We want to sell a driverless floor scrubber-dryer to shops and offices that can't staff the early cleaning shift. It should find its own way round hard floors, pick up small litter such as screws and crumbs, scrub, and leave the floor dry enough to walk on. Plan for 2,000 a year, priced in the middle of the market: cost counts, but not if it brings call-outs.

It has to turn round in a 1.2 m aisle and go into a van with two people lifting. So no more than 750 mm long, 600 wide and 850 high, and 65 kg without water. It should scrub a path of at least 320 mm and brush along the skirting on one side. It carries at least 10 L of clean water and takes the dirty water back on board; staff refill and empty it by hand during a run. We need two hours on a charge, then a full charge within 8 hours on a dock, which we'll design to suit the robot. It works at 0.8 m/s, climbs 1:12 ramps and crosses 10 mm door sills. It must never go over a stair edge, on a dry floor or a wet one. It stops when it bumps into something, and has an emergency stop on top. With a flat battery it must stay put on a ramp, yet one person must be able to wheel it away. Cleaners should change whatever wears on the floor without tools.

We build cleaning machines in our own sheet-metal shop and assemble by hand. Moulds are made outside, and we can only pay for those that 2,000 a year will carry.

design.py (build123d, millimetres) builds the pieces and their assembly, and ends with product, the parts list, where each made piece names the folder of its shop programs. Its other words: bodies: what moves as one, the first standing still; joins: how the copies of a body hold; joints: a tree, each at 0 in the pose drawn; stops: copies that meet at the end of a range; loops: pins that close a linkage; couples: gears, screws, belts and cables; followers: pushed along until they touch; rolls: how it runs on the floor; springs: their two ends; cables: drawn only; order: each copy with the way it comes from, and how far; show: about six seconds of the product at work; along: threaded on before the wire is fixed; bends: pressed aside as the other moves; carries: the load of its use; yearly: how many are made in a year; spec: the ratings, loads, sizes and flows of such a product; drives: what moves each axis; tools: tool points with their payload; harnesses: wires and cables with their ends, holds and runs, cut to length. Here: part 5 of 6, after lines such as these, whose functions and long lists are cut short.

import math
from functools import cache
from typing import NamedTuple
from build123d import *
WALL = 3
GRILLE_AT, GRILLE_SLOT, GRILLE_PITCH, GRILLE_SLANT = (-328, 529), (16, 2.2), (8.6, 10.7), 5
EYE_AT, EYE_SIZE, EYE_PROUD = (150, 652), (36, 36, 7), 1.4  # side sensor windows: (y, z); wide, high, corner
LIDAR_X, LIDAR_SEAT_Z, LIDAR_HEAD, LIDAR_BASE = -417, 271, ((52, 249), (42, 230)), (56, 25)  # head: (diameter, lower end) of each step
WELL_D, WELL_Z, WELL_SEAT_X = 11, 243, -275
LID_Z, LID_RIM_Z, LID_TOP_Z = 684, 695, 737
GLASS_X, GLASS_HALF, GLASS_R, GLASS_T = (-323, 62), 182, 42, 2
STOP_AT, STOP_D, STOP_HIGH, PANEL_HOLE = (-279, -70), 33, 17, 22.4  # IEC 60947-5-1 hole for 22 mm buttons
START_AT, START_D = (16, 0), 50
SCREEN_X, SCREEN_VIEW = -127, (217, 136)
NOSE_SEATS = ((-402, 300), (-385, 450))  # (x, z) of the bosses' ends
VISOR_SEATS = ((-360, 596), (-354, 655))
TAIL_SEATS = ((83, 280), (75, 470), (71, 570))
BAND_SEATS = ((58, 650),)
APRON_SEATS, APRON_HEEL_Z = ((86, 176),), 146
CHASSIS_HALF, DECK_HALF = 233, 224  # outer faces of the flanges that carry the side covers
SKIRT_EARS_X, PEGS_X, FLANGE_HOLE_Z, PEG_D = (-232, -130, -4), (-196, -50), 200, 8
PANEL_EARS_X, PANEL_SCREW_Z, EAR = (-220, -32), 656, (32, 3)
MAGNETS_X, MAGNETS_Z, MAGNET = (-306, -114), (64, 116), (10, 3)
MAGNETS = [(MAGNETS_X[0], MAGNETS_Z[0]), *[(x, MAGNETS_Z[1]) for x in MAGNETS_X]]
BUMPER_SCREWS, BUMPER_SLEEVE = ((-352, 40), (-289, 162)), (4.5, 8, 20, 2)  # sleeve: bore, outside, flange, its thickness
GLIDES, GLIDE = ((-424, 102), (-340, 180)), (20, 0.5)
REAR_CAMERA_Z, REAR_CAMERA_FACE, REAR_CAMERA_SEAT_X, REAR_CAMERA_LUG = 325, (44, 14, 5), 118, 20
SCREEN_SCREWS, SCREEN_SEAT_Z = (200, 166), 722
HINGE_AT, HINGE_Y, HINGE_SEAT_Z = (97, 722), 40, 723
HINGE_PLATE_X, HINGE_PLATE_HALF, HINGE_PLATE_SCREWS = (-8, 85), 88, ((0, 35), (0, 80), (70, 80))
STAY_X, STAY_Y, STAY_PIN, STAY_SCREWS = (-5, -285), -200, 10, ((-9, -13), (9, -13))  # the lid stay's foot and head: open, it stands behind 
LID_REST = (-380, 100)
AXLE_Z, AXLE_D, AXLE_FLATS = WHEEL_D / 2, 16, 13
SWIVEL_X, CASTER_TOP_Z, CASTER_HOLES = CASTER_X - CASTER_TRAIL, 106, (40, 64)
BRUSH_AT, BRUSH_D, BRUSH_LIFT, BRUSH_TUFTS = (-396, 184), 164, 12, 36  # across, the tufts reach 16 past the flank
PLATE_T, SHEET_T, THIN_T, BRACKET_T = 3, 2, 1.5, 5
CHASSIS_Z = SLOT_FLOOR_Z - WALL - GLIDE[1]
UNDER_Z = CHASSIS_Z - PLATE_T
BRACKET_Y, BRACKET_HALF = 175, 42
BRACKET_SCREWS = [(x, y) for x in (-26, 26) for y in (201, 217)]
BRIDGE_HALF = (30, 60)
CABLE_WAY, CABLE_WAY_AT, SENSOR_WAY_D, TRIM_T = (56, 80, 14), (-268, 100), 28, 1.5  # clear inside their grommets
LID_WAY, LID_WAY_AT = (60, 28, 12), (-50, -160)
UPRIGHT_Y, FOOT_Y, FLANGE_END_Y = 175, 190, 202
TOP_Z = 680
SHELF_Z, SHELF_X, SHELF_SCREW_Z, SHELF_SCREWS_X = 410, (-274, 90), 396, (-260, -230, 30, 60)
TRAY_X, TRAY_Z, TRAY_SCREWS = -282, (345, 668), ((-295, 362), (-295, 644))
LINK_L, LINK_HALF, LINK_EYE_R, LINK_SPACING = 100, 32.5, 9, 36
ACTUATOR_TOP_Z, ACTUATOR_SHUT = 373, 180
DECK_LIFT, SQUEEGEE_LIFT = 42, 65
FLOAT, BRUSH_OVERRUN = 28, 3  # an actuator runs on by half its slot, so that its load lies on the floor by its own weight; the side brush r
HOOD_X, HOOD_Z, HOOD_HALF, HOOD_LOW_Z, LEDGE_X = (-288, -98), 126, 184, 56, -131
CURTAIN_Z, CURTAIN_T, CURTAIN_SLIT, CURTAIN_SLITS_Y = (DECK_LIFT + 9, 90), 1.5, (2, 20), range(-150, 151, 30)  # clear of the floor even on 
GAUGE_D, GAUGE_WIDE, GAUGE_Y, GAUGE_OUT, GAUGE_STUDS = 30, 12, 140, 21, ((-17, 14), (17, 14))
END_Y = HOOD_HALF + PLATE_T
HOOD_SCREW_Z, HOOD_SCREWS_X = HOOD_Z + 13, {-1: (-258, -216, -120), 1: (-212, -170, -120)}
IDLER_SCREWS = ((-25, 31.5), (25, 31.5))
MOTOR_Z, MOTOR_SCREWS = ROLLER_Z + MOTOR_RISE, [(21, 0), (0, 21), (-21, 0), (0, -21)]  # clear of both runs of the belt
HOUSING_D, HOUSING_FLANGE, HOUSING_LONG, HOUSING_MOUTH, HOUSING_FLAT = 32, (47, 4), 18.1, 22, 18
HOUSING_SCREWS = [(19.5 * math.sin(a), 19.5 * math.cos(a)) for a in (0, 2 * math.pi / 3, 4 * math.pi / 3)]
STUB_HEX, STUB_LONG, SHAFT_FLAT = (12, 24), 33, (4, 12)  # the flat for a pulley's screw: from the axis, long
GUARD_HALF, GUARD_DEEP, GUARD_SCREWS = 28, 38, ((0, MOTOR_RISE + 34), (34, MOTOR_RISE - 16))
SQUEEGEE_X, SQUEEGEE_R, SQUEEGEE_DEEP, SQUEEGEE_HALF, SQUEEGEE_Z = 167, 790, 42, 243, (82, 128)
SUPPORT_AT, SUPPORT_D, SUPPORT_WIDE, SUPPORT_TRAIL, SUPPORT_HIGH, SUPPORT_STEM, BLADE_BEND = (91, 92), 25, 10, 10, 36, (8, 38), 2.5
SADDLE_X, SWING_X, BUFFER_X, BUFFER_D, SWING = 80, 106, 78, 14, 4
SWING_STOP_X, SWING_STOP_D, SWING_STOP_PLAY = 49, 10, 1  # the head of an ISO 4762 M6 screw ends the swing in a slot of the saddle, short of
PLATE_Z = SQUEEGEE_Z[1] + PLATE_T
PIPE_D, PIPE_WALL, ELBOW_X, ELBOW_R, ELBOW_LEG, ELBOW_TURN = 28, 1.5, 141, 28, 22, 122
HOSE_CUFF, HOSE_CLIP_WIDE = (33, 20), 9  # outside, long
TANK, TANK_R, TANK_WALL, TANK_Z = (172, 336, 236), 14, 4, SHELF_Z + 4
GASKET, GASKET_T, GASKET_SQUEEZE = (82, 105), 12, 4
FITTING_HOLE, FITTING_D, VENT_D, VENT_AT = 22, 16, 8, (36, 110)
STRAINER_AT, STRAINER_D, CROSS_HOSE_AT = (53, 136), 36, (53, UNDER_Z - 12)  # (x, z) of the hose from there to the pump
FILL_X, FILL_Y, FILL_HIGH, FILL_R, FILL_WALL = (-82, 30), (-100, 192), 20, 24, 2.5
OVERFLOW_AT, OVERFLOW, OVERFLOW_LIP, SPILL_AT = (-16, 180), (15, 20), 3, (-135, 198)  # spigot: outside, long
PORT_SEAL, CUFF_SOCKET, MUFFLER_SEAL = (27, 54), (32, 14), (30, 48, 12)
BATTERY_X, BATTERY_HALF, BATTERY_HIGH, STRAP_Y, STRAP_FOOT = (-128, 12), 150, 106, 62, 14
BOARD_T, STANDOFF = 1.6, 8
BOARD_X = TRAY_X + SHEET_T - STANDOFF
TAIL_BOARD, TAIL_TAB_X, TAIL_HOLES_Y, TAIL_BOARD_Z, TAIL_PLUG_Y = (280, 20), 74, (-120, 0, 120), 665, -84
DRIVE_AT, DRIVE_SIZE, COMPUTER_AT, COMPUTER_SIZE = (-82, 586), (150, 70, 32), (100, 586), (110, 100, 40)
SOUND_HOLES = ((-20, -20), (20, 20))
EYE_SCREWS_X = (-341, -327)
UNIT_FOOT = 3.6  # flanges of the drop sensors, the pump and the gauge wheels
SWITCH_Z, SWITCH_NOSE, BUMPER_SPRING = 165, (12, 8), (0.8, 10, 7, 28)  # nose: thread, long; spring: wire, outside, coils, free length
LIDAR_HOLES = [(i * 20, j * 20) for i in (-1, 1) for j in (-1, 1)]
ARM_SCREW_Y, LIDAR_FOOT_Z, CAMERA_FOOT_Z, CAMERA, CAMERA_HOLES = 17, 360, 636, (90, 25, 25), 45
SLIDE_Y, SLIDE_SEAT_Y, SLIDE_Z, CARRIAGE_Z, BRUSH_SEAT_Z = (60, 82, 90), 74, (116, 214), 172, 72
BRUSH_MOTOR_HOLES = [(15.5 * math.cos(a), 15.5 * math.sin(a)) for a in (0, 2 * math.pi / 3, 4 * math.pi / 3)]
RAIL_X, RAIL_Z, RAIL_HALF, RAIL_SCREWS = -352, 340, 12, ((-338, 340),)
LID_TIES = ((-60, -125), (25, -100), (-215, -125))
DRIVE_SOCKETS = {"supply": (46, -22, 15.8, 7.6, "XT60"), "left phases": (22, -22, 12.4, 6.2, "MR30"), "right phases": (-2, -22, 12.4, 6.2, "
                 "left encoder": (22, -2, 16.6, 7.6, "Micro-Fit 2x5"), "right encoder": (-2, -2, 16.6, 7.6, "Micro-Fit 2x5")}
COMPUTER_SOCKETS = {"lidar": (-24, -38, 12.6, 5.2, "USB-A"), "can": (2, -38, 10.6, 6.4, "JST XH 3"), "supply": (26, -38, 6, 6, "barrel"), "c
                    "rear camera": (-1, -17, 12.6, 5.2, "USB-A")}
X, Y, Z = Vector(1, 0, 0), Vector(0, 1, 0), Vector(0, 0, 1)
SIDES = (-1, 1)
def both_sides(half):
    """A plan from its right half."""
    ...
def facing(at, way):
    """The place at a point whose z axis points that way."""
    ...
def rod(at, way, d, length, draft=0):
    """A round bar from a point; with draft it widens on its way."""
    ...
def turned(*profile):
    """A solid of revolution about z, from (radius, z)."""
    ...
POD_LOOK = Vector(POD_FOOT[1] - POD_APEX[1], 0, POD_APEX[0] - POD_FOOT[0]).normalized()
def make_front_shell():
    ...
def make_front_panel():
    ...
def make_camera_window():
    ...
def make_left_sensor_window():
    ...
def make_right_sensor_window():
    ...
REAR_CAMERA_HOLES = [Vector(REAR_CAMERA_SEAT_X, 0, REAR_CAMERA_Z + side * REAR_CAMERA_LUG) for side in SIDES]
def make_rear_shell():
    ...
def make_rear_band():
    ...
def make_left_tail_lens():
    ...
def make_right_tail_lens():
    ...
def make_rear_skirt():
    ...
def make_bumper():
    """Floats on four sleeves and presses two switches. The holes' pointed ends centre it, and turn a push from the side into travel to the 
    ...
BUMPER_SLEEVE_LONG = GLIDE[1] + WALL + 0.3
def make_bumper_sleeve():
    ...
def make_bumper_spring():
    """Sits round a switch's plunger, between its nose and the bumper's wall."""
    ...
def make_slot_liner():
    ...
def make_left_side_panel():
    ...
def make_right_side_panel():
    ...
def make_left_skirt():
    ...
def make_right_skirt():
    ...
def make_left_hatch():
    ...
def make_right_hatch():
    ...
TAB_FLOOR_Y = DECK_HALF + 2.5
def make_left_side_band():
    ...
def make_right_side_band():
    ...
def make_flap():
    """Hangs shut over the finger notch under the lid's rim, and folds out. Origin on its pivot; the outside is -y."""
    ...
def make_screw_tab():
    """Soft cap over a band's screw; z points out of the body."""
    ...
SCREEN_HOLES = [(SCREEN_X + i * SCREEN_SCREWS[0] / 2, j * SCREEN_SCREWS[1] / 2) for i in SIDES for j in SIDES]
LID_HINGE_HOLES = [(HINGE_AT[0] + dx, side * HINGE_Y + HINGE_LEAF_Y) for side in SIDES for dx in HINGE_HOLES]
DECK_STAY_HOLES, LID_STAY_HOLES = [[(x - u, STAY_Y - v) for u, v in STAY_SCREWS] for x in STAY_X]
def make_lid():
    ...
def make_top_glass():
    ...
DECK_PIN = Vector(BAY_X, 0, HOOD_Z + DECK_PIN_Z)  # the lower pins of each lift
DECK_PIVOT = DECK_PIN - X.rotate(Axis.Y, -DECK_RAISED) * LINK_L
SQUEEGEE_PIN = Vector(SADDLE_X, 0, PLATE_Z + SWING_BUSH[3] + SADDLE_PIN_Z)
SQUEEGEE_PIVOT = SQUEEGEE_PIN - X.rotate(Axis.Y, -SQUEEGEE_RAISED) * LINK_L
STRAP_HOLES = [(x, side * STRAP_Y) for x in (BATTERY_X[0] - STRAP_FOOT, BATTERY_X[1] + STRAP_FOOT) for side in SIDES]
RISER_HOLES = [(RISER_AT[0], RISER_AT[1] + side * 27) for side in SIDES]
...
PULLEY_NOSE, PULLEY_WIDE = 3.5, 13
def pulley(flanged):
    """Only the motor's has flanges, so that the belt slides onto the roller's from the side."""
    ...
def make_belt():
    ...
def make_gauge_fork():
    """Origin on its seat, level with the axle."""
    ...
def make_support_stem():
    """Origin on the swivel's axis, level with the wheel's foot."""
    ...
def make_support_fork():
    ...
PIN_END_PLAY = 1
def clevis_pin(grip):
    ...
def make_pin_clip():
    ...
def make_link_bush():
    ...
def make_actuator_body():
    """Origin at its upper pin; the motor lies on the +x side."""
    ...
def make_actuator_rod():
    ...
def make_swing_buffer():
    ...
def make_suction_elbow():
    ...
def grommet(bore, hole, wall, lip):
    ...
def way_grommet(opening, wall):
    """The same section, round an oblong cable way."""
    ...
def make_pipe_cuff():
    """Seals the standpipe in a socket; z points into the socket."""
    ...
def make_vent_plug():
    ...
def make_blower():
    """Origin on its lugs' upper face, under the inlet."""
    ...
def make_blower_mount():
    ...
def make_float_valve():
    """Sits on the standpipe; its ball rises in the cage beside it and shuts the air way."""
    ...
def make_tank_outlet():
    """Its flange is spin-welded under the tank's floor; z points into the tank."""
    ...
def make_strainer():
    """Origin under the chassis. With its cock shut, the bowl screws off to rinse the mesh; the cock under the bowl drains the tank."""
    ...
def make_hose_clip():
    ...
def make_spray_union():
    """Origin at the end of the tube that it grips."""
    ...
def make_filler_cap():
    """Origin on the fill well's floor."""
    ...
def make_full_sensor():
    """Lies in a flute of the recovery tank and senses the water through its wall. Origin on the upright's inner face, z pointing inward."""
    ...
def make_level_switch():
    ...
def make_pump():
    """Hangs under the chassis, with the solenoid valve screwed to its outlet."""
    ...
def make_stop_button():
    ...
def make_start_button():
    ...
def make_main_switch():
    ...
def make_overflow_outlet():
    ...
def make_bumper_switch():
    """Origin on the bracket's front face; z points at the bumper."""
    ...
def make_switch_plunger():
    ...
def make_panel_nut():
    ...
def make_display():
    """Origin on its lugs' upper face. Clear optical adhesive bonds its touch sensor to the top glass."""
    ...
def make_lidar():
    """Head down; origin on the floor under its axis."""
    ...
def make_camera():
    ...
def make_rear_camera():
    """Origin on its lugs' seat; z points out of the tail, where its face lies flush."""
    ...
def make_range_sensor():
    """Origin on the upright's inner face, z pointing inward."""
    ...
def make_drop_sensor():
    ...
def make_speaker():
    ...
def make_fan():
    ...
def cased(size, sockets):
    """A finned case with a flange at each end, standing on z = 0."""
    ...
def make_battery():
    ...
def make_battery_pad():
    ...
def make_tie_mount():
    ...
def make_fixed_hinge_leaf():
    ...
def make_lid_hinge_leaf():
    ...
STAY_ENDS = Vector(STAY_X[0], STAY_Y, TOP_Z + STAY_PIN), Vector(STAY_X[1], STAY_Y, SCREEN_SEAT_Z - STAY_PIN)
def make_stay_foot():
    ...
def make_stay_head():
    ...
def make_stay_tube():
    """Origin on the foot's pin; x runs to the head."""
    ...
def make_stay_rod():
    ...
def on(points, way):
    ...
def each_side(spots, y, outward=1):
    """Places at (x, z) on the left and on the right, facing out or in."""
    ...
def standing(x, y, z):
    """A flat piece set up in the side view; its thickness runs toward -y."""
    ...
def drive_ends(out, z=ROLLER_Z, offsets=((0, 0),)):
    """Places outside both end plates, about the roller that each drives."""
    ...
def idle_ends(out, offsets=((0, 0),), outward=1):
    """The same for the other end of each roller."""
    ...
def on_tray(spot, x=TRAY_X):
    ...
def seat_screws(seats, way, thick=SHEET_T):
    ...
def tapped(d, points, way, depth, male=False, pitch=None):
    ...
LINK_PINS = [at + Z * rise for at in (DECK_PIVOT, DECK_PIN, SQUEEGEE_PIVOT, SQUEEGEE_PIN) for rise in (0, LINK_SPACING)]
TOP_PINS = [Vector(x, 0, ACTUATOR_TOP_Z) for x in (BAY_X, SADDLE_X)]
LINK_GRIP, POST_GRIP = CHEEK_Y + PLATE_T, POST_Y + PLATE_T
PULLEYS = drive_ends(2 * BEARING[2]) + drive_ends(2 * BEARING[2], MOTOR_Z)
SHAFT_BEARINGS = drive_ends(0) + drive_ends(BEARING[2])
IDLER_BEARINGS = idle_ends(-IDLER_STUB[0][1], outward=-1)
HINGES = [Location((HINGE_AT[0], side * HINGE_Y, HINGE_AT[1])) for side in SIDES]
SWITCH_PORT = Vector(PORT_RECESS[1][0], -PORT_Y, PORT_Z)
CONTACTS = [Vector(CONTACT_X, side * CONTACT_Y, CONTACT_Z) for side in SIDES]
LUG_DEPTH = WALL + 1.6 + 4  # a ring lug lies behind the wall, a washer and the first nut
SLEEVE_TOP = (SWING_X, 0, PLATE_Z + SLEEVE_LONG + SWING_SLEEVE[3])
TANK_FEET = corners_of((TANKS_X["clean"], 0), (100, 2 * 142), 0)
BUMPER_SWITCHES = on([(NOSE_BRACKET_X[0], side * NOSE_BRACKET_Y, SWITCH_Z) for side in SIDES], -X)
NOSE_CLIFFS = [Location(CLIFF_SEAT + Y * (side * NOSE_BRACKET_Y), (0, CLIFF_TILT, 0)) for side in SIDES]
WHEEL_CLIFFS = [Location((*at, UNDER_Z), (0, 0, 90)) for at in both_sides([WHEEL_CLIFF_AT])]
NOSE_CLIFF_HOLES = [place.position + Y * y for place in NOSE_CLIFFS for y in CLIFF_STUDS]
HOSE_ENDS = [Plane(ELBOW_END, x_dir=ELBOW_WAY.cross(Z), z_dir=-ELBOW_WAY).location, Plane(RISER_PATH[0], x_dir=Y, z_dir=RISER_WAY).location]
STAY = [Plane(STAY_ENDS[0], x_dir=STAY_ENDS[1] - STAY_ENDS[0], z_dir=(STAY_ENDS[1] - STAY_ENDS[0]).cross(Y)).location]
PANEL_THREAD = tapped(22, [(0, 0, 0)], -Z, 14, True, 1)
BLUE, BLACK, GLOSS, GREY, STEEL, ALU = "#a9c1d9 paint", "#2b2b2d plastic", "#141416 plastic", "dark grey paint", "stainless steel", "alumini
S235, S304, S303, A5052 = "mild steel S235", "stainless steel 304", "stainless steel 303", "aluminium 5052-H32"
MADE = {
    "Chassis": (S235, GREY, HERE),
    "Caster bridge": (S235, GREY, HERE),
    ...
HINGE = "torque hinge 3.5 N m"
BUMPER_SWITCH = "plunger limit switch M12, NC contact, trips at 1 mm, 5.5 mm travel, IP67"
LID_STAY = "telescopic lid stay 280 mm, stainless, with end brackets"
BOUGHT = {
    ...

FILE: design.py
    "Start button": ("piezo start and reset button 22 mm, IP65", "PC", BLACK, 25, [Location((*START_AT, LID_TOP_Z))], PANEL_THREAD),
    "Panel nut": ("panel nut M22 x 1", "PA6", BLACK, 1, on([SWITCH_PORT - X * WALL], -X) + on([(*SPILL_AT, CHASSIS_Z)], Z) + on(at_z((STOP_AT, START_AT), LID_TOP_Z - GLASS_T - WALL), -Z) + on([(*STRAINER_AT, CHASSIS_Z)], Z),
                  tapped(22, [(0, 0, 0)], Z, 4, pitch=1)),
    "Display": ("capacitive touch display 10.1 inch for bonding to a 2 mm cover, USB-C, 5 V 4 W", "glass", GLOSS, 380, [Location((SCREEN_X, 0, SCREEN_SEAT_Z))]),
    "Lidar": ("2D lidar scanner, 25 m, USB, 5 V 2 W", "PC", GLOSS, 170, [Location((LIDAR_X, 0, 0))], tapped(3, at_z(LIDAR_HOLES, LIDAR_TOP_Z), -Z, 7)),
    "Camera": ("stereo depth camera 90 x 25 x 25, USB-C, 5 V 2 W", "aluminium", BLACK, 72, [CAMERA_BACK.location], tapped(3, [(side * CAMERA_HOLES / 2, 0, 0) for side in SIDES], Z, 6)),
    "Range sensor": ("infrared time-of-flight range sensor, 5 V", "PC", BLACK, 30, each_side([(0, EYE_AT[1])], UPRIGHT_Y, -1), tapped(3, [(x, 0, 0) for x in EYE_SCREWS_X], Z, 7)),
    "Drop sensor": ("infrared time-of-flight drop sensor, narrow beam, 5 V, IP65", "PC", BLACK, 12, NOSE_CLIFFS + WHEEL_CLIFFS),
    "Rear camera": ("time-of-flight depth camera, 110 x 100 degrees, USB-C, 5 V 2 W", "PC", GLOSS, 35, on([(REAR_CAMERA_SEAT_X, 0, REAR_CAMERA_Z)], X)),
    "Bumper switch": (BUMPER_SWITCH, "PBT-GF30", BLACK, 30, BUMPER_SWITCHES, tapped(SWITCH_NOSE[0], [(0, 0, -SHEET_T)], Z, SWITCH_NOSE[1] + SHEET_T, True, 1)),
    "Switch plunger": (BUMPER_SWITCH, "acetal (POM)", "white plastic", 2, BUMPER_SWITCHES),
    "Switch nut": ("panel nut M12 x 1", S304, STEEL, 2, BUMPER_SWITCHES, tapped(SWITCH_NOSE[0], [(0, 0, 0)], Z, 4, pitch=1)),
    "Speaker": ("boxed speaker 50 mm, 8 ohm 3 W", "ABS", BLACK, 55, [standing(GRILLE_AT[0], -UPRIGHT_Y - SHEET_T, GRILLE_AT[1])], tapped(3, at_z(SOUND_HOLES, 0), Z, 8)),
    "Fan": ("fan 50 x 15, 24 V 1 W", "PBT-GF30", BLACK, 28, [standing(GRILLE_AT[0], UPRIGHT_Y + SHEET_T, GRILLE_AT[1])], tapped(3, at_z(SOUND_HOLES, 0), -Z, 8)),
    "Wheel servo drive": ("two-channel hub servo drive 24 V, 2 x 20 A peak, CAN, brake outputs and monitor inputs, freewheels when unpowered", "aluminium", "black paint", 400, on_tray(DRIVE_AT)),
    "Computer": ("fanless navigation computer with radio, 12 V 15 W", "aluminium", ALU, 520, on_tray(COMPUTER_AT)),
    "Battery": ("lithium battery pack 25.9 V 45 Ah, 63 cells 21700, IP65, with protection (BMS), 40 A fuse and thermistor", "ABS", "#23415f plastic", 7000, [Location((sum(BATTERY_X) / 2, 0, BATTERY_Z))]),
    "Battery pad": ("self-adhesive foam strip 24 x 3, 120 long", "foam", "black rubber", 1, [Location((sum(BATTERY_X) / 2, side * STRAP_Y, BATTERY_Z + BATTERY_HIGH)) for side in SIDES]),
    "Fixed hinge leaf": (HINGE, "steel", "zinc steel", 45, HINGES),
    "Lid hinge leaf": (HINGE, "steel", "zinc steel", 35, HINGES),
    "Stay foot": (LID_STAY, S304, STEEL, 22, [Location(STAY_ENDS[0], (0, 0, 180))], tapped(4, at_z(STAY_SCREWS, -STAY_PIN), Z, 5)),
    "Stay tube": (LID_STAY, S304, STEEL, 65, STAY),
    "Stay rod": (LID_STAY, S304, STEEL, 50, STAY),
    "Stay head": (LID_STAY, S304, STEEL, 16, [Location(STAY_ENDS[1], (0, 0, 180))]),
    "Tie mount": ("self-adhesive cable tie mount 19 x 19", "PA6", "white plastic", 1, on(at_z(LID_TIES, LID_TOP_Z - GLASS_T - WALL), -Z)),
}

# name: catalogue size, places. The bearings are stainless and sealed (2RS)
CATALOGUE = {
    "Shaft bearing inner": ("BEARING 6000", SHAFT_BEARINGS),
    "Shaft bearing outer": ("BEARING 6000", SHAFT_BEARINGS),
    "Idler bearing inner": ("BEARING 608", IDLER_BEARINGS),
    "Idler bearing outer": ("BEARING 608", IDLER_BEARINGS),
    "Pin clip": ("DIN6799 6", on([at + Y * (LINK_GRIP + PIN_END_PLAY + 0.02) for at in LINK_PINS] + [at + Y * (POST_GRIP + PIN_END_PLAY + 0.02) for at in TOP_PINS], Y)),
    "Contact washer": ("ISO7089 M8", on([at - X * WALL for at in CONTACTS], -X)),
    "Hatch magnet": ("MAGNET 10x3", each_side(MAGNETS, CHASSIS_HALF)),
    "Tank foot": ("FOOT 20x4", on(at_z(TANK_FEET, SHELF_Z), -Z)),
    "Lid buffer": ("FOOT 20x4", on(at_z(both_sides([LID_REST]), TOP_Z), -Z)),
}
FASTENERS = {
    "Bracket screw": ("ISO4762 M6x16", on(at_z(both_sides(BRACKET_SCREWS), CHASSIS_Z), Z)),
    "Bracket nut": ("ISO10511 M6", on(at_z(both_sides(BRACKET_SCREWS), UNDER_Z - BRACKET_T), -Z)),
    "Foot nut": ("CLINCH M5", on(at_z(FOOT_HOLES + STRAP_HOLES, UNDER_Z), -Z)),
    "Chassis nut": ("CLINCH M4", on(at_z(both_sides(BUMPER_SCREWS), UNDER_Z), -Z) + on(at_z(RISER_HOLES, CHASSIS_Z), Z) + each_side([(x, FLANGE_HOLE_Z) for x in SKIRT_EARS_X], CHASSIS_HALF - PLATE_T, -1)),
    "Axle nut": ("ISO4035 M16x1.5", each_side([(0, AXLE_Z)], BRACKET_Y - BRACKET_T, -1)),
    "Caster nut": ("CLINCH M6", on(at_z(corners_of((SWIVEL_X, 0), CASTER_HOLES, 0), CASTER_TOP_Z + PLATE_T), Z)),
    "Caster screw": ("ISO7380 M6x12", on(at_z(corners_of((SWIVEL_X, 0), CASTER_HOLES, 0), CASTER_TOP_Z - 4), -Z)),
    "Slide nut": ("CLINCH M4", on(at_y(SLIDE_HOLES, BRIDGE_HALF[1] - PLATE_T), -Y)),
    "Slide screw": ("ISO4762 M4x20", on(at_y(SLIDE_HOLES, SLIDE_SEAT_Y), Y)),
    "Carriage screw": ("ISO7380 M4x8", on(at_y(CARRIAGE_HOLES, SLIDE_Y[2] + PLATE_T), Y)),
    "Brush motor screw": ("ISO7380 M3x8", on(at_z(around(BRUSH_AT, BRUSH_MOTOR_HOLES), BRUSH_SEAT_Z - PLATE_T), -Z)),

    "Drop sensor stud": ("STUD M3x12", on([at - CLIFF_LOOK * SHEET_T for at in NOSE_CLIFF_HOLES], CLIFF_LOOK) + on(at_z(CLIFF_HOLES, CHASSIS_Z), -Z)),
    "Drop sensor nut": ("ISO10511 M3", on([at + CLIFF_LOOK * UNIT_FOOT for at in NOSE_CLIFF_HOLES], CLIFF_LOOK) + on(at_z(CLIFF_HOLES, UNDER_Z - UNIT_FOOT), -Z)),
    "Nose stud": ("STUD M4x12", on(at_z(NOSE_HOLES, CHASSIS_Z), -Z)),
    "Nose nut": ("ISO10511 M4", on(at_z(NOSE_HOLES, UNDER_Z - SHEET_T), -Z)),
    "Gauge stud": ("STUD M4x12", on(at_x(GAUGE_HOLES, HOOD_X[1] - SHEET_T), X)),
    "Gauge nut": ("ISO10511 M4", on(at_x(GAUGE_HOLES, HOOD_X[1] + UNIT_FOOT), X)),
    "Pump stud": ("STUD M4x12", on(at_z(PUMP_HOLES, CHASSIS_Z), -Z)),
    "Pump nut": ("ISO10511 M4", on(at_z(PUMP_HOLES, UNDER_Z - UNIT_FOOT), -Z)),
    "Riser screw": ("ISO7380 M4x8", on(at_z(RISER_HOLES, UNDER_Z - PLATE_T), -Z)),
    "Hood nut": ("CLINCH M4", [facing((x, side * (HOOD_HALF - SHEET_T), HOOD_SCREW_Z), -side * Y) for side in SIDES for x in HOOD_SCREWS_X[side]]),
    "Hood screw": ("ISO7380 M4x8", [facing((x, side * END_Y, HOOD_SCREW_Z), side * Y) for side in SIDES for x in HOOD_SCREWS_X[side]]),
    "Curtain nut": ("CLINCH M4", on(at_x(CURTAIN_HOLES, HOOD_X[0] + SHEET_T), X)),
    "Curtain screw": ("ISO7380 M4x8", on(at_x(CURTAIN_HOLES, HOOD_X[0] - CURTAIN_T - SHEET_T), -X)),
    "End plate nut": ("CLINCH M4", [facing((x, side * HOOD_HALF, z), -side * Y) for side in SIDES for x, z in end_plate_nuts(side)]),
    "Housing screw": ("ISO4762 M3x8", drive_ends(HOUSING_FLANGE[1], offsets=HOUSING_SCREWS)),
    "Motor screw": ("ISO4762 M4x10", drive_ends(0, MOTOR_Z, MOTOR_SCREWS)),
    "Pulley screw": ("ISO4026 M4x8", [place * facing((SHAFT_FLAT[0] + 8, 0, PULLEY_NOSE + PULLEY_WIDE / 2), X) for place in PULLEYS]),
    "Guard screw": ("ISO7380 M4x8", drive_ends(3, offsets=GUARD_SCREWS)),
    "Stub screw": ("ISO7380 M4x8", idle_ends(PLATE_T)),
    "Idler thumb screw": ("DIN464 M4x8 knurled thumb screw", idle_ends(PLATE_T, IDLER_SCREWS)),
    "Holder bolt": ("ISO4017 M5x16", on(at_z(CARRIER_HOLES, HOLDER_TOP_Z - HOLDER_WALL), -Z)),
    "Holder nut": ("DIN466 M5", on(at_z(CARRIER_HOLES, SQUEEGEE_Z[1]), Z)),
    "Squeegee bolt": ("ISO4017 M5x20", on(at_z(HAND_NUT_HOLES, HOLDER_TOP_Z - HOLDER_WALL), -Z)),
    "Hand nut": ("DIN466 M5", on(at_z(HAND_NUT_HOLES, PLATE_Z), Z)),
    "Swing screw": ("ISO7380 M6x20", on([SLEEVE_TOP], Z)),
    "Swing stop screw": ("ISO4762 M6x12", on([(SWING_STOP_X, 0, PLATE_Z)], Z)),
    "Swing nut": ("ISO10511 M6", on([(x, 0, SQUEEGEE_Z[1]) for x in (SWING_X, SWING_STOP_X)], -Z)),
    "Buffer nut": ("ISO10511 M4", on([(BUFFER_X, 0, SQUEEGEE_Z[1])], -Z)),
    "Support nut": ("ISO4035 M8", on(at_z(both_sides([SUPPORT_AT]), SQUEEGEE_Z[1]), -Z) + on(at_z(both_sides([SUPPORT_AT]), PLATE_Z), Z)),
    "Strap screw": ("ISO7380 M5x8", on(at_z(STRAP_HOLES, BATTERY_Z + THIN_T), Z)),
    "Foot screw": ("ISO7380 M5x8", on(at_z(FOOT_HOLES, CHASSIS_Z + SHEET_T), Z)),
    "Shelf nut": ("CLINCH M4", each_side([(x, SHELF_SCREW_Z) for x in SHELF_SCREWS_X], UPRIGHT_Y - THIN_T, -1)),
    "Shelf screw": ("ISO7380 M4x8", each_side([(x, SHELF_SCREW_Z) for x in SHELF_SCREWS_X], UPRIGHT_Y + SHEET_T)),
    "Hoop nut": ("ISO10511 M6", on(at_z(HOOP_HOLES, SHELF_Z - THIN_T), -Z)),
    "Blower screw": ("ISO7380 M4x6", on(at_z(BLOWER_HOLES, SHELF_Z), Z)),
    "Tray nut": ("CLINCH M4", each_side(TRAY_SCREWS, UPRIGHT_Y - SHEET_T, -1) + on(at_x(UNIT_HOLES + ARM_HOLES, TRAY_X + SHEET_T), X)),
    "Tray screw": ("ISO7380 M4x8", each_side(TRAY_SCREWS, UPRIGHT_Y + SHEET_T)),
    "Rail nut": ("CLINCH M4", each_side(RAIL_SCREWS, UPRIGHT_Y - SHEET_T, -1)),
    "Rail screw": ("ISO7380 M4x8", each_side(RAIL_SCREWS, UPRIGHT_Y + SHEET_T)),
    "Board standoff": ("STANDOFF M3x8", on(at_x(BOARD_HOLES, TRAY_X + SHEET_T), -X)),
    "Board screw": ("ISO7380 M3x6", on(at_x(BOARD_HOLES, BOARD_X - BOARD_T), -X)),
    "Unit screw": ("ISO7380 M4x8", on(at_x(UNIT_HOLES, TRAY_X - 2), -X)),
    "Arm screw": ("ISO7380 M4x8", on(at_x(ARM_HOLES[:2], TRAY_X - PLATE_T) + at_x(ARM_HOLES[2:], TRAY_X - SHEET_T), -X)),
    "Lidar screw": ("ISO7380 M3x8", on(at_z(around((LIDAR_X, 0), LIDAR_HOLES), LIDAR_TOP_Z + PLATE_T), Z)),
    "Camera screw": ("ISO7380 M3x6", on([at - POD_LOOK * SHEET_T for at in CAMERA_SCREWS], -POD_LOOK)),
    "Sensor screw": ("ISO7380 M3x8", each_side([(x, EYE_AT[1]) for x in EYE_SCREWS_X], UPRIGHT_Y + SHEET_T) + on(at_y(around(FULL_SENSOR_AT, FULL_SENSOR_SCREWS), UPRIGHT_Y + SHEET_T), Y)),
    "Fan screw": ("ISO7380 M3x8", each_side(around(GRILLE_AT, SOUND_HOLES), UPRIGHT_Y, -1)),
    "Top deck nut": ("CLINCH M5", on(at_z(TOP_HOLES, TOP_Z), Z)),
    "Top deck screw": ("ISO7380 M5x8", on(at_z(TOP_HOLES, TOP_Z - 2 * SHEET_T), -Z)),
    "Cover nut": ("CLINCH M4", on(at_z(FILL_HOLES, TOP_Z - SHEET_T), -Z) + each_side(SIDE_HOLES, DECK_HALF - SHEET_T, -1)),
    "Fill well screw": ("ISO7380 M4x8", on(at_z(FILL_HOLES, TOP_Z + FILL_WALL), Z)),
    "Tail standoff": ("STANDOFF M3x8", on([(TAIL_TAB_X - SHEET_T, y, TAIL_BOARD_Z) for y in TAIL_HOLES_Y], X)),
    "Tail board screw": ("ISO7380 M3x6", on([(TAIL_TAB_X - SHEET_T + STANDOFF + BOARD_T, y, TAIL_BOARD_Z) for y in TAIL_HOLES_Y], X)),
    "Display screw": ("TAPPING 4.2x13", on(at_z(SCREEN_HOLES, SCREEN_SEAT_Z - 3), -Z)),
    "Lid screw": ("TAPPING 4.2x13", on(at_z(LID_STAY_HOLES, SCREEN_SEAT_Z - 3), -Z)),
    "Hinge plate screw": ("TAPPING 4.2x9.5", on(at_z(both_sides(HINGE_PLATE_SCREWS), HINGE_SEAT_Z), -Z)),

    "Leaf nut": ("CLINCH M4", on(at_z(LID_HINGE_HOLES, HINGE_SEAT_Z + SHEET_T), Z)),
    "Leaf screw": ("ISO7380 M4x8", on(at_z(LID_HINGE_HOLES, HINGE_SEAT_Z - 3), -Z)),
    "Rear camera screw": ("TAPPING 4.2x13", on([at - X * 3 for at in REAR_CAMERA_HOLES], -X)),
    "Hinge stud": ("STUD M4x12", on(at_z(BRIDGE_HINGE_HOLES, HINGE_ARM_Z - PLATE_T), Z)),
    "Hinge nut": ("ISO10511 M4", on(at_z(BRIDGE_HINGE_HOLES, HINGE_ARM_Z + 3), Z)),
    "Bridge nut": ("CLINCH M5", on(at_z(BRIDGE_HOLES, TOP_Z + PLATE_T), Z)),
    "Stay screw": ("ISO7380 M4x8", on(at_z(DECK_STAY_HOLES, TOP_Z - SHEET_T), -Z)),
    "Bridge screw": ("ISO7380 M5x8", on(at_z(BRIDGE_HOLES, TOP_Z - SHEET_T), -Z)),
    "Contact nut": ("ISO4035 M8", on([at - X * depth for depth in (LUG_DEPTH - 4, LUG_DEPTH + 1) for at in CONTACTS], -X)),
    "Bumper screw": ("ISO7380 M4x12", on(at_z(both_sides(BUMPER_SCREWS), CHASSIS_Z + BUMPER_SLEEVE_LONG + BUMPER_SLEEVE[3]), Z)),
    "Liner nut": ("CLINCH M4", seat_screws([(WELL_SEAT_X, WELL_Z)], -1)),
    "Liner screw": ("ISO7380 M4x8", seat_screws([(WELL_SEAT_X, WELL_Z)], 1, WALL)),
    "Front shell screw": ("TAPPING 4.2x13", seat_screws(NOSE_SEATS + VISOR_SEATS, -1)),
    "Rear shell screw": ("TAPPING 4.2x13", seat_screws(TAIL_SEATS + BAND_SEATS, 1)),
    "Rear skirt screw": ("TAPPING 4.2x13", seat_screws(APRON_SEATS, 1, PLATE_T)),
    "Skirt screw": ("ISO7380 M4x8", each_side([(x, FLANGE_HOLE_Z) for x in SKIRT_EARS_X], CHASSIS_HALF + EAR[1])),
    "Side panel screw": ("ISO7380 M4x8", each_side(SIDE_HOLES[:2], DECK_HALF + EAR[1])),
    "Band screw": ("ISO7380 M4x8", each_side(SIDE_HOLES[2:], TAB_FLOOR_Y)),
}
PLACES = {**{name: row[2] for name, row in MADE.items()}, **{name: row[4] for name, row in BOUGHT.items()}, **{name: row[1] for name, row in (CATALOGUE | FASTENERS).items()}}


def copies(name, piece=None):
    piece = piece or standard(FASTENERS[name][0])
    return [place * piece for place in PLACES[name]]


if __name__ == "__main__":
    assembly = Compound(children=[
        *copies("Chassis", make_chassis()),  # Chassis
        *copies("Caster bridge", make_caster_bridge()),  # Caster bridge
        *copies("Cross member", make_cross_member()),  # Cross member
        *copies("Caster brace", make_caster_brace()),  # Caster brace
        *copies("Exhaust scoop", make_exhaust_scoop()),  # Exhaust scoop
        *copies("Deck hanger", make_deck_hanger()),  # Deck hanger
        *copies("Squeegee hanger", make_squeegee_hanger()),  # Squeegee hanger
        *copies("Actuator post", make_actuator_post()),  # Actuator post
        *copies("Wheel bracket", make_wheel_bracket()),  # Wheel bracket
        *copies("Nose bracket", make_nose_bracket()),  # Nose bracket
        *copies("Left front upright", make_left_front_upright()),  # Left front upright
        *copies("Right front upright", make_right_front_upright()),  # Right front upright
        *copies("Left rear upright", make_left_rear_upright()),  # Left rear upright
        *copies("Right rear upright", make_right_rear_upright()),  # Right rear upright
        *copies("Tank shelf", make_tank_shelf()),  # Tank shelf
        *copies("Top deck", make_top_deck()),  # Top deck
        *copies("Electronics tray", make_electronics_tray()),  # Electronics tray
        *copies("Cable rail", make_cable_rail()),  # Cable rail
        *copies("Lidar arm", make_lidar_arm()),  # Lidar arm
        *copies("Camera arm", make_camera_arm()),  # Camera arm
        *copies("Side brush arm", make_side_brush_arm()),  # Side brush arm
        *copies("Battery tray", make_battery_tray()),  # Battery tray
        *copies("Battery strap", make_battery_strap()),  # Battery strap
        *copies("Hinge bridge", make_hinge_bridge()),  # Hinge bridge
        *copies("Hinge plate", make_hinge_plate()),  # Hinge plate
        *copies("Lift link", make_lift_link()),  # Lift link
        *copies("Deck saddle", make_deck_saddle()),  # Deck saddle
        *copies("Deck hood", make_deck_hood()),  # Deck hood
        *copies("Throw ramp", make_throw_ramp()),  # Throw ramp
        *copies("Deck curtain", make_deck_curtain()),  # Deck curtain
        *copies("Curtain strip", make_curtain_strip()),  # Curtain strip
        *copies("Spray bar", make_spray_bar()),  # Spray bar
        *copies("Left end plate", make_left_end_plate()),  # Left end plate
        *copies("Right end plate", make_right_end_plate()),  # Right end plate
        *copies("Idler plate", make_idler_plate()),  # Idler plate
        *copies("Idler stub", make_idler_stub()),  # Idler stub
        *copies("Bearing housing", make_bearing_housing()),  # Bearing housing
        *copies("Stub shaft", make_stub_shaft()),  # Stub shaft
        *copies("Belt guard", make_belt_guard()),  # Belt guard
        *copies("Debris tray", make_debris_tray()),  # Debris tray
        *copies("Squeegee saddle", make_squeegee_saddle()),  # Squeegee saddle
        *copies("Swing bush", make_swing_bush()),  # Swing bush
        *copies("Swing sleeve", make_swing_sleeve()),  # Swing sleeve
        *copies("Squeegee plate", make_squeegee_plate()),  # Squeegee plate
        *copies("Squeegee carrier", make_squeegee_carrier()),  # Squeegee carrier
        *copies("Blade holder", make_blade_holder()),  # Blade holder
        *copies("Front blade", make_front_blade()),  # Front blade
        *copies("Rear blade", make_rear_blade()),  # Rear blade
        *copies("End blade", make_end_blade()),  # End blade
        *copies("Suction riser", make_suction_riser()),  # Suction riser
        *copies("Riser flange", make_riser_flange()),  # Riser flange
        *copies("Standpipe", make_standpipe()),  # Standpipe
        *copies("Recovery tank", make_recovery_tank()),  # Recovery tank
        *copies("Clean tank", make_clean_tank()),  # Clean tank
        *copies("Tank hoop", make_tank_hoop()),  # Tank hoop
        *copies("Tank gasket", make_tank_gasket()),  # Tank gasket
        *copies("Fill well", make_fill_well()),  # Fill well
        *copies("Tank cover", make_tank_cover()),  # Tank cover
        *copies("Cover gasket", make_cover_gasket()),  # Cover gasket
        *copies("Power board", make_power_board()),  # Power board
        *copies("Controller board", make_controller_board()),  # Controller board
        *copies("Tail light board", make_tail_light_board()),  # Tail light board
        *copies("Charging contact", make_charging_contact()),  # Charging contact
        *copies("Bumper", make_bumper()),  # Bumper
        *copies("Bumper sleeve", make_bumper_sleeve()),  # Bumper sleeve
        *copies("Bumper spring", make_bumper_spring()),  # Bumper spring
        *copies("Slot liner", make_slot_liner()),  # Slot liner
        *copies("Front shell", make_front_shell()),  # Front shell
        *copies("Front panel", make_front_panel()),  # Front panel
        *copies("Camera window", make_camera_window()),  # Camera window
        *copies("Left sensor window", make_left_sensor_window()),  # Left sensor window
        *copies("Right sensor window", make_right_sensor_window()),  # Right sensor window
        *copies("Rear shell", make_rear_shell()),  # Rear shell
        *copies("Rear band", make_rear_band()),  # Rear band
        *copies("Left tail lens", make_left_tail_lens()),  # Left tail lens
        *copies("Right tail lens", make_right_tail_lens()),  # Right tail lens
        *copies("Rear skirt", make_rear_skirt()),  # Rear skirt
        *copies("Left skirt", make_left_skirt()),  # Left skirt
        *copies("Right skirt", make_right_skirt()),  # Right skirt
        *copies("Left hatch", make_left_hatch()),  # Left hatch
        *copies("Right hatch", make_right_hatch()),  # Right hatch
        *copies("Left side panel", make_left_side_panel()),  # Left side panel
        *copies("Right side panel", make_right_side_panel()),  # Right side panel
        *copies("Left side band", make_left_side_band()),  # Left side band
        *copies("Right side band", make_right_side_band()),  # Right side band
        *copies("Flap", make_flap()),  # Flap
        *copies("Screw tab", make_screw_tab()),  # Screw tab
        *copies("Lid", make_lid()),  # Lid
        *copies("Top glass", make_top_glass()),  # Top glass
        *copies("Hub stator", make_hub_stator()),  # Hub stator
        *copies("Hub rotor", make_hub_rotor()),  # Hub rotor
        *copies("Tyre", make_tyre()),  # Tyre
        *copies("Brake lever", make_brake_lever()),  # Brake lever
        *copies("Caster plate", make_caster_plate()),  # Caster plate
        *copies("Caster fork", make_caster_fork()),  # Caster fork
        *copies("Caster wheel", make_caster_wheel()),  # Caster wheel
        *copies("Brush slide", make_brush_slide()),  # Brush slide
        *copies("Brush carriage", make_brush_carriage()),  # Brush carriage
        *copies("Side brush motor", make_side_brush_motor()),  # Side brush motor
        *copies("Side brush shaft", make_side_brush_shaft()),  # Side brush shaft
        *copies("Side brush", make_side_brush()),  # Side brush
        *copies("Roller", make_roller()),  # Roller
        *copies("Roller motor", make_roller_motor()),  # Roller motor
        *copies("Roller motor shaft", make_roller_motor_shaft()),  # Roller motor shaft
        *copies("Pulley", pulley(flanged=False)),  # Pulley
        *copies("Motor pulley", pulley(flanged=True)),  # Motor pulley
        *copies("Gauge fork", make_gauge_fork()),  # Gauge fork
        *copies("Gauge wheel", tyre(6.1, GAUGE_D, -GAUGE_WIDE / 2, GAUGE_WIDE / 2, 2)),  # Gauge wheel
        *copies("Support stem", make_support_stem()),  # Support stem
        *copies("Support fork", make_support_fork()),  # Support fork
        *copies("Support wheel", tyre(4.1, SUPPORT_D, -SUPPORT_WIDE / 2, SUPPORT_WIDE / 2, 2)),  # Support wheel
        *copies("Belt", make_belt()),  # Belt
        *copies("Link pin", clevis_pin(2 * LINK_GRIP)),  # Link pin
        *copies("Actuator pin", clevis_pin(2 * POST_GRIP)),  # Actuator pin
        *copies("Link bush", make_link_bush()),  # Link bush
        *copies("Actuator body", make_actuator_body()),  # Actuator body
        *copies("Actuator rod", make_actuator_rod()),  # Actuator rod
        *copies("Swing buffer", make_swing_buffer()),  # Swing buffer
        *copies("Suction elbow", make_suction_elbow()),  # Suction elbow
        *copies("Spray bar plug", turned((0, -8), (2.8, -8), (3.4, -6.5), (3.4, 0), (3.9, 0), (3.9, 2), (0, 2))),  # Spray bar plug
        *copies("Spray union", make_spray_union()),  # Spray union
        *copies("Hose cuff", ring(PIPE_D - 0.8, *HOSE_CUFF)),  # Hose cuff
        *copies("Port seal", ring(*PORT_SEAL, GASKET_T)),  # Port seal
        *copies("Fitting grommet", grommet(FITTING_D - 1.4, FITTING_HOLE, TANK_WALL, 3)),  # Fitting grommet
        *copies("Vent plug", make_vent_plug()),  # Vent plug
        *copies("Pipe cuff", make_pipe_cuff()),  # Pipe cuff
        *copies("Muffler seal", ring(*MUFFLER_SEAL)),  # Muffler seal
        *copies("Glide pad", unit(rod((0, 0, 0), Z, *GLIDE))),  # Glide pad
        *copies("Chassis grommet", way_grommet(CABLE_WAY, PLATE_T)),  # Chassis grommet
        *copies("Sensor grommet", grommet(SENSOR_WAY_D, SENSOR_WAY_D + 2 * TRIM_T, PLATE_T, 2)),  # Sensor grommet
        *copies("Top deck grommet", way_grommet(LID_WAY, SHEET_T)),  # Top deck grommet
        *copies("Panel grommet", grommet(PEG_D - 0.4, PEG_D + 4, PLATE_T, 2)),  # Panel grommet
        *copies("Blower", make_blower()),  # Blower
        *copies("Blower mount", make_blower_mount()),  # Blower mount
        *copies("Float valve", make_float_valve()),  # Float valve
        *copies("Tank outlet", make_tank_outlet()),  # Tank outlet
        *copies("Strainer", make_strainer()),  # Strainer
        *copies("Filler cap", make_filler_cap()),  # Filler cap
        *copies("Overflow outlet", make_overflow_outlet()),  # Overflow outlet
        *copies("Hose clip", make_hose_clip()),  # Hose clip
        *copies("Level switch", make_level_switch()),  # Level switch
        *copies("Full sensor", make_full_sensor()),  # Full sensor
        *copies("Pump", make_pump()),  # Pump
        *copies("Main switch", make_main_switch()),  # Main switch
        *copies("Stop button", make_stop_button()),  # Stop button
        *copies("Start button", make_start_button()),  # Start button
        *copies("Panel nut", make_panel_nut()),  # Panel nut
        *copies("Display", make_display()),  # Display
        *copies("Lidar", make_lidar()),  # Lidar
        *copies("Camera", make_camera()),  # Camera
        *copies("Range sensor", make_range_sensor()),  # Range sensor
        *copies("Drop sensor", make_drop_sensor()),  # Drop sensor
        *copies("Rear camera", make_rear_camera()),  # Rear camera
        *copies("Bumper switch", make_bumper_switch()),  # Bumper switch
        *copies("Switch plunger", make_switch_plunger()),  # Switch plunger
        *copies("Switch nut", unit(hexagon(17, 0, 4), holes=[rod((0, 0, 0), Z, SWITCH_NOSE[0], 4)])),  # Switch nut
        *copies("Speaker", make_speaker()),  # Speaker
        *copies("Fan", make_fan()),  # Fan
        *copies("Wheel servo drive", cased(DRIVE_SIZE, DRIVE_SOCKETS)),  # Wheel servo drive
        *copies("Computer", cased(COMPUTER_SIZE, COMPUTER_SOCKETS)),  # Computer
        *copies("Battery", make_battery()),  # Battery
        *copies("Battery pad", make_battery_pad()),  # Battery pad
        *copies("Fixed hinge leaf", make_fixed_hinge_leaf()),  # Fixed hinge leaf
        *copies("Lid hinge leaf", make_lid_hinge_leaf()),  # Lid hinge leaf
        *copies("Stay foot", make_stay_foot()),  # Stay foot
        *copies("Stay tube", make_stay_tube()),  # Stay tube
        *copies("Stay rod", make_stay_rod()),  # Stay rod
        *copies("Stay head", make_stay_head()),  # Stay head
        *copies("Tie mount", make_tie_mount()),  # Tie mount
        *copies("Shaft bearing inner", ring(10, 15.1, 8)),  # Shaft bearing inner
        *copies("Shaft bearing outer", ring(15.2, 26, 8)),  # Shaft bearing outer
        *copies("Idler bearing inner", ring(8, 12.5, 7)),  # Idler bearing inner
        *copies("Idler bearing outer", ring(12.6, 22, 7)),  # Idler bearing outer
        *copies("Pin clip", make_pin_clip()),  # Pin clip
        *copies("Contact washer", ring(8.4, 16, 1.6)),  # Contact washer
        *copies("Hatch magnet", unit(rod((0, 0, 0), Z, *MAGNET))),  # Hatch magnet
        *copies("Tank foot", unit(rod((0, 0, 0), -Z, 20, 4))),  # Tank foot
        *copies("Lid buffer", unit(rod((0, 0, 0), -Z, 20, 4))),  # Lid buffer
        *copies("Bracket screw"),  # Bracket screw
        *copies("Bracket nut"),  # Bracket nut
        *copies("Foot nut"),  # Foot nut
        *copies("Chassis nut"),  # Chassis nut
        *copies("Axle nut"),  # Axle nut
        *copies("Caster nut"),  # Caster nut
        *copies("Caster screw"),  # Caster screw
        *copies("Slide nut"),  # Slide nut
        *copies("Slide screw"),  # Slide screw
        *copies("Carriage screw"),  # Carriage screw
        *copies("Brush motor screw"),  # Brush motor screw

        *copies("Drop sensor stud"),  # Drop sensor stud
        *copies("Drop sensor nut"),  # Drop sensor nut
        *copies("Nose stud"),  # Nose stud
        *copies("Nose nut"),  # Nose nut
        *copies("Gauge stud"),  # Gauge stud
        *copies("Gauge nut"),  # Gauge nut
        *copies("Pump stud"),  # Pump stud
        *copies("Pump nut"),  # Pump nut
        *copies("Riser screw"),  # Riser screw
        *copies("Hood nut"),  # Hood nut
        *copies("Hood screw"),  # Hood screw
        *copies("Curtain nut"),  # Curtain nut
        *copies("Curtain screw"),  # Curtain screw
        *copies("End plate nut"),  # End plate nut
        *copies("Housing screw"),  # Housing screw
        *copies("Motor screw"),  # Motor screw
        *copies("Pulley screw"),  # Pulley screw
        *copies("Guard screw"),  # Guard screw
        *copies("Stub screw"),  # Stub screw
        *copies("Idler thumb screw"),  # Idler thumb screw
        *copies("Holder bolt"),  # Holder bolt
        *copies("Holder nut"),  # Holder nut
        *copies("Squeegee bolt"),  # Squeegee bolt
        *copies("Hand nut"),  # Hand nut
        *copies("Swing screw"),  # Swing screw
        *copies("Swing stop screw"),  # Swing stop screw
        *copies("Swing nut"),  # Swing nut
        *copies("Buffer nut"),  # Buffer nut
        *copies("Support nut"),  # Support nut
        *copies("Strap screw"),  # Strap screw
        *copies("Foot screw"),  # Foot screw
        *copies("Shelf nut"),  # Shelf nut
        *copies("Shelf screw"),  # Shelf screw
        *copies("Hoop nut"),  # Hoop nut
        *copies("Blower screw"),  # Blower screw
        *copies("Tray nut"),  # Tray nut
        *copies("Tray screw"),  # Tray screw
        *copies("Rail nut"),  # Rail nut
        *copies("Rail screw"),  # Rail screw
        *copies("Board standoff"),  # Board standoff
        *copies("Board screw"),  # Board screw
        *copies("Unit screw"),  # Unit screw
        *copies("Arm screw"),  # Arm screw
        *copies("Lidar screw"),  # Lidar screw
        *copies("Camera screw"),  # Camera screw
        *copies("Sensor screw"),  # Sensor screw
        *copies("Fan screw"),  # Fan screw
        *copies("Top deck nut"),  # Top deck nut
        *copies("Top deck screw"),  # Top deck screw
        *copies("Cover nut"),  # Cover nut
        *copies("Fill well screw"),  # Fill well screw
        *copies("Tail standoff"),  # Tail standoff
        *copies("Tail board screw"),  # Tail board screw
        *copies("Display screw"),  # Display screw
        *copies("Lid screw"),  # Lid screw
        *copies("Hinge plate screw"),  # Hinge plate screw
        *copies("Leaf nut"),  # Leaf nut
        *copies("Leaf screw"),  # Leaf screw
        *copies("Rear camera screw"),  # Rear camera screw
        *copies("Hinge stud"),  # Hinge stud
        *copies("Hinge nut"),  # Hinge nut
        *copies("Bridge nut"),  # Bridge nut
        *copies("Stay screw"),  # Stay screw
        *copies("Bridge screw"),  # Bridge screw
        *copies("Contact nut"),  # Contact nut
        *copies("Bumper screw"),  # Bumper screw
        *copies("Liner nut"),  # Liner nut
        *copies("Liner screw"),  # Liner screw
        *copies("Front shell screw"),  # Front shell screw
        *copies("Rear shell screw"),  # Rear shell screw
        *copies("Rear skirt screw"),  # Rear skirt screw
        *copies("Skirt screw"),  # Skirt screw
        *copies("Side panel screw"),  # Side panel screw
        *copies("Band screw"),  # Band screw
    ])


# ================================================================ how it moves and goes together
def every(*names):
    """The copies of these pieces; a name with a number stands for that copy."""
    return [copy for name in names for copy in ([f"{name}-{k + 1}" for k in range(len(PLACES[name]))] if name in PLACES else [name])]


def some(name, *numbers):
    return [f"{name}-{k}" for k in numbers]


def place_of(copy):
    name, number = copy.rsplit("-", 1)
    return PLACES[name][int(number) - 1]


def put(way, travel, *names):
    return {"put": every(*names), "from": [round(v, 4) for v in way], "travel": travel}


def first(*names):
    return {"put": every(*names)}


def fit(*names, travel=25):
    """Steps in which each copy goes in along its own axis."""
    steps = {}
    for copy in every(*names):
        way = tuple(round(v, 4) + 0.0 for v in place_of(copy).z_axis.direction)
        steps.setdefault((copy.rsplit("-", 1)[0], way), []).append(copy)
    return [put(way, travel, *group) for (_, way), group in steps.items()]


def fit_from_flank(name, travel, drop=0):
    """Screws that are brought in through the open sides and then driven along their axes."""
    places = {copy: place_of(copy) for copy in every(name)}
    return [{"put": [copy], "path": [list(at.z_axis.direction * travel), *[[0, 0, -drop]] * (at.position.Z > 640 and drop > 0), [0, math.copysign(80, at.position.Y), 0]]} for copy, at in places.items()]


def built(name, steps, way, travel):
    """A group that is built on the bench and then brought in."""
    return [{"group": name, "steps": steps}, {"put": ["@" + name], "from": list(way), "travel": travel}]


def hinge(name, on_body, moves, at, axis, **more):
    return {"name": name, "type": "hinge", "on": on_body, "moves": moves, "at": list(at), "axis": list(axis), **more}


def slide(*words, **more):
    return hinge(*words, **more) | {"type": "slide"}


def link_copies(k):
    return [f"Lift link-{k}", *some("Link bush", *range(4 * k - 3, 4 * k + 1))]


def pin_copies(*numbers):
    return some("Link pin", *numbers) + some("Pin clip", *numbers)


def pinned(*numbers):
    return [put(-Y, 85, *some("Link pin", *numbers)), put(-X, 14, *some("Pin clip", *numbers))]


def link_steps(k, way):
    return built(f"link {k}", [first(f"Lift link-{k}"), *[put(side * Y, 10, *link_copies(k)[1 + (side > 0)::2]) for side in SIDES]], way, 200) + pinned(k + 2 * (k > 2))


def stroke(pivot, pin, drop):
    """How far an actuator runs out to lower its load."""
    rise = pin.Z - drop - pivot.Z
    top = Vector(pin.X, 0, ACTUATOR_TOP_Z - LINK_SPACING)
    return round((top - pivot - Vector(math.sqrt(LINK_L ** 2 - rise ** 2), 0, rise)).length - (top - pin).length - 0.05, 1)


def lift_joints(name, carried, pivot, pin, drop):
    top, up = Vector(pin.X, 0, ACTUATOR_TOP_Z), Z * LINK_SPACING
    return [hinge(f"{name} float", "frame", f"{name} actuator", top, Z, type="turn-slide", about=list(Y), range={"slide": [0, FLOAT]}, holds_by="load", after={f"{name} lift": stroke(pivot, pin, drop)}),  # the floor pushes it up
            hinge(f"{name} top pin", f"{name} actuator", f"{name} top pin", top, Y),
            slide(f"{name} lift", f"{name} actuator", f"{name} rod", pin + up, -Z, range=[0, stroke(pivot, pin, drop) + FLOAT / 2], after={f"{name} float.slide": 0}),
            hinge(f"{name} upper pivot", "frame", f"{name} upper link", pivot + up, Y),
            hinge(f"{name} lower pivot", "frame", f"{name} lower link", pivot, Y),
            hinge(f"{name} level", f"{name} upper link", carried, pin + up, Y)]


def lift_loops(name, carried, pin):
    return [{"between": [f"{name} lower link", carried], "at": list(pin), "axis": [0, 1, 0]}, {"between": [f"{name} rod", carried], "at": list(pin + Z * LINK_SPACING), "axis": [0, 1, 0]}]


def roller_drive_steps(k, side):
    out = side * Y
    cartridge = [first(f"Bearing housing-{k}"), *[put(-out, 20, f"Shaft bearing inner-{n}", f"Shaft bearing outer-{n}") for n in (k + 2, k)], put(-out, 40, f"Stub shaft-{k}")]
    return [*built(f"cartridge {k}", cartridge, out, 40), *fit(*some("Housing screw", 3 * k - 2, 3 * k - 1, 3 * k)),
            {"put": [f"Roller motor-{k}", f"Roller motor shaft-{k}"], "path": [list(-out * 38.5), [0, 0, 90]]}, *fit(*some("Motor screw", *range(4 * k - 3, 4 * k + 1))),
            put(out, 25, f"Pulley-{k}", f"Motor pulley-{k}"), *fit(*some("Pulley screw", k, k + 2)),
            {"put": [f"Belt-{k}"], "in_place": "wound"},  # an endless belt, hooked over the flanged pulley and slid onto the plain one with the motor low in its slots
            put(out, 45, f"Belt guard-{k}"), *fit(*some("Guard screw", 2 * k - 1, 2 * k))]


def roller_steps(k, side):
    out = -side * Y
    return [*built(f"roller {k}", [first(f"Roller-{k}"), put(out, 12, f"Idler bearing inner-{k}", f"Idler bearing outer-{k}")], out, 380),
            *built(f"idler {k}", [first(f"Idler plate-{k}"), put(-out, 10, f"Idler stub-{k}"), *fit(f"Stub screw-{k}")], out, 45), *fit(*some("Idler thumb screw", 2 * k - 1, 2 * k))]


def nose_steps(k):
    pair = (2 * k - 1, 2 * k)
    return built(f"nose {k}", [first(f"Nose bracket-{k}"), put(-CLIFF_LOOK, 15, *some("Drop sensor stud", *pair)), put(CLIFF_LOOK, 15, f"Drop sensor-{k}"), *fit(*some("Drop sensor nut", *pair)),
                               put(X, 32, f"Bumper switch-{k}", f"Switch plunger-{k}"), *fit(f"Switch nut-{k}", f"Bumper spring-{k}", travel=30)], -Z, 20)


def support_steps(k):
    caster = [first(*[f"Support {part}-{k}" for part in ("stem", "fork", "wheel")]), put(Z, 25, f"Support nut-{k}")]
    return [*built(f"support {k}", caster, -Z, 25), *fit(f"Support nut-{k + 2}", travel=14)]


def cuff_steps(k):
    way = -HOSE_ENDS[k - 1].z_axis.direction
    return [put(way, 25, f"Hose cuff-{k}"), put(way, 25, f"Hose clip-{k}")]


def flank_steps(k, side, hand):
    out = side * Y
    return [put(out, 40, f"{hand} skirt"), *fit(*some("Skirt screw", 3 * k - 2, 3 * k - 1, 3 * k)), put(out, 40, f"{hand} side panel"), *fit(*some("Side panel screw", 2 * k - 1, 2 * k)),
            *built(f"{hand} band", [first(f"{hand} side band"), put(-out, 15, f"Flap-{k}")], out, 40), *fit(*some("Band screw", 2 * k - 1, 2 * k), *some("Screw tab", 2 * k - 1, 2 * k)),
            *built(f"{hand} door", [first(f"{hand} hatch"), put(-out, 10, *some("Hatch magnet", 3 * k - 2, 3 * k - 1, 3 * k))], out, 40)]


HANDS = ((1, -1, "Left"), (2, 1, "Right"))
LIFTS = ((1, "deck"), (2, "squeegee"))
ROLLERS = ((1, -1, "rear"), (2, 1, "front"))
DECK_STROKE, SQUEEGEE_STROKE = stroke(DECK_PIVOT, DECK_PIN, DECK_LIFT), stroke(SQUEEGEE_PIVOT, SQUEEGEE_PIN, SQUEEGEE_LIFT)
FLAP_OPEN = 95


def lowered(overrun):
    """Deck and squeegee on the floor."""
    return {"deck lift": DECK_STROKE + overrun, "deck float.slide": overrun, "squeegee lift": SQUEEGEE_STROKE + overrun, "squeegee float.slide": overrun}


BODIES = {
    "frame": ["Chassis-1"],
    **{f"{hand.lower()} wheel": [f"Hub rotor-{k}", f"Tyre-{k}"] for k, _, hand in HANDS},
    **{f"{hand.lower()} brake lever": [f"Brake lever-{k}"] for k, _, hand in HANDS},
    "caster fork": ["Caster fork-1"],
    "caster wheel": ["Caster wheel-1"],
    "brush carriage": every("Brush carriage", "Side brush arm", "Carriage screw", "Side brush motor", "Brush motor screw"),
    "side brush": every("Side brush shaft", "Side brush"),
    "deck lower link": link_copies(1),
    "deck upper link": link_copies(2),
    "deck actuator": ["Actuator body-1"],
    "deck top pin": ["Actuator pin-1", "Pin clip-9"],
    "deck rod": ["Actuator rod-1"],
    "deck": every("Deck hood", "Deck saddle", "Throw ramp", "Deck curtain", "Curtain strip", "Curtain nut", "Curtain screw",
                  "Spray bar", "Spray bar plug", "Spray union-1", "Gauge fork", "Gauge stud", "Gauge nut", "Left end plate", "Right end plate", "End plate nut", "Hood nut", "Hood screw", "Bearing housing", "Housing screw", "Shaft bearing outer", "Roller motor",
                  "Motor screw", "Belt", "Belt guard", "Guard screw", "Idler plate", "Idler stub", "Stub screw", "Idler bearing inner", "Idler thumb screw", "Debris tray", *pin_copies(3, 4)),
    **{f"{which} roller": [*[f"{name}-{k}" for name in ("Stub shaft", "Roller", "Pulley", "Pulley screw", "Idler bearing outer")], *some("Shaft bearing inner", k, k + 2)] for k, _, which in ROLLERS},
    **{f"{which} motor shaft": [f"Roller motor shaft-{k}", f"Motor pulley-{k}", f"Pulley screw-{k + 2}"] for k, _, which in ROLLERS},
    "squeegee lower link": link_copies(3),
    "squeegee upper link": link_copies(4),
    "squeegee actuator": ["Actuator body-2"],
    "squeegee top pin": ["Actuator pin-2", "Pin clip-10"],
    "squeegee rod": ["Actuator rod-2"],
    "squeegee saddle": every("Squeegee saddle", "Swing bush", *pin_copies(7, 8)),
    "squeegee": every("Squeegee plate", "Suction elbow", "Hose cuff-1", "Hose clip-1", "Swing sleeve", "Swing screw", "Swing stop screw", "Swing nut", "Swing buffer", "Buffer nut", "Squeegee carrier", "Blade holder", "Front blade", "Rear blade", "End blade", "Holder bolt", "Holder nut", "Squeegee bolt", "Hand nut",
                      "Support stem", "Support nut"),
    **{f"{hand.lower()} support {part}": [f"Support {part}-{k}"] for k, _, hand in HANDS for part in ("fork", "wheel")},
    "lid": every("Lid", "Top glass", "Stop button", "Start button", "Panel nut-3", "Panel nut-4", "Display", "Display screw", "Lid hinge leaf", "Lid screw", "Tie mount", "Stay head",
                 "Hinge plate", "Hinge plate screw", "Leaf nut", "Leaf screw"),
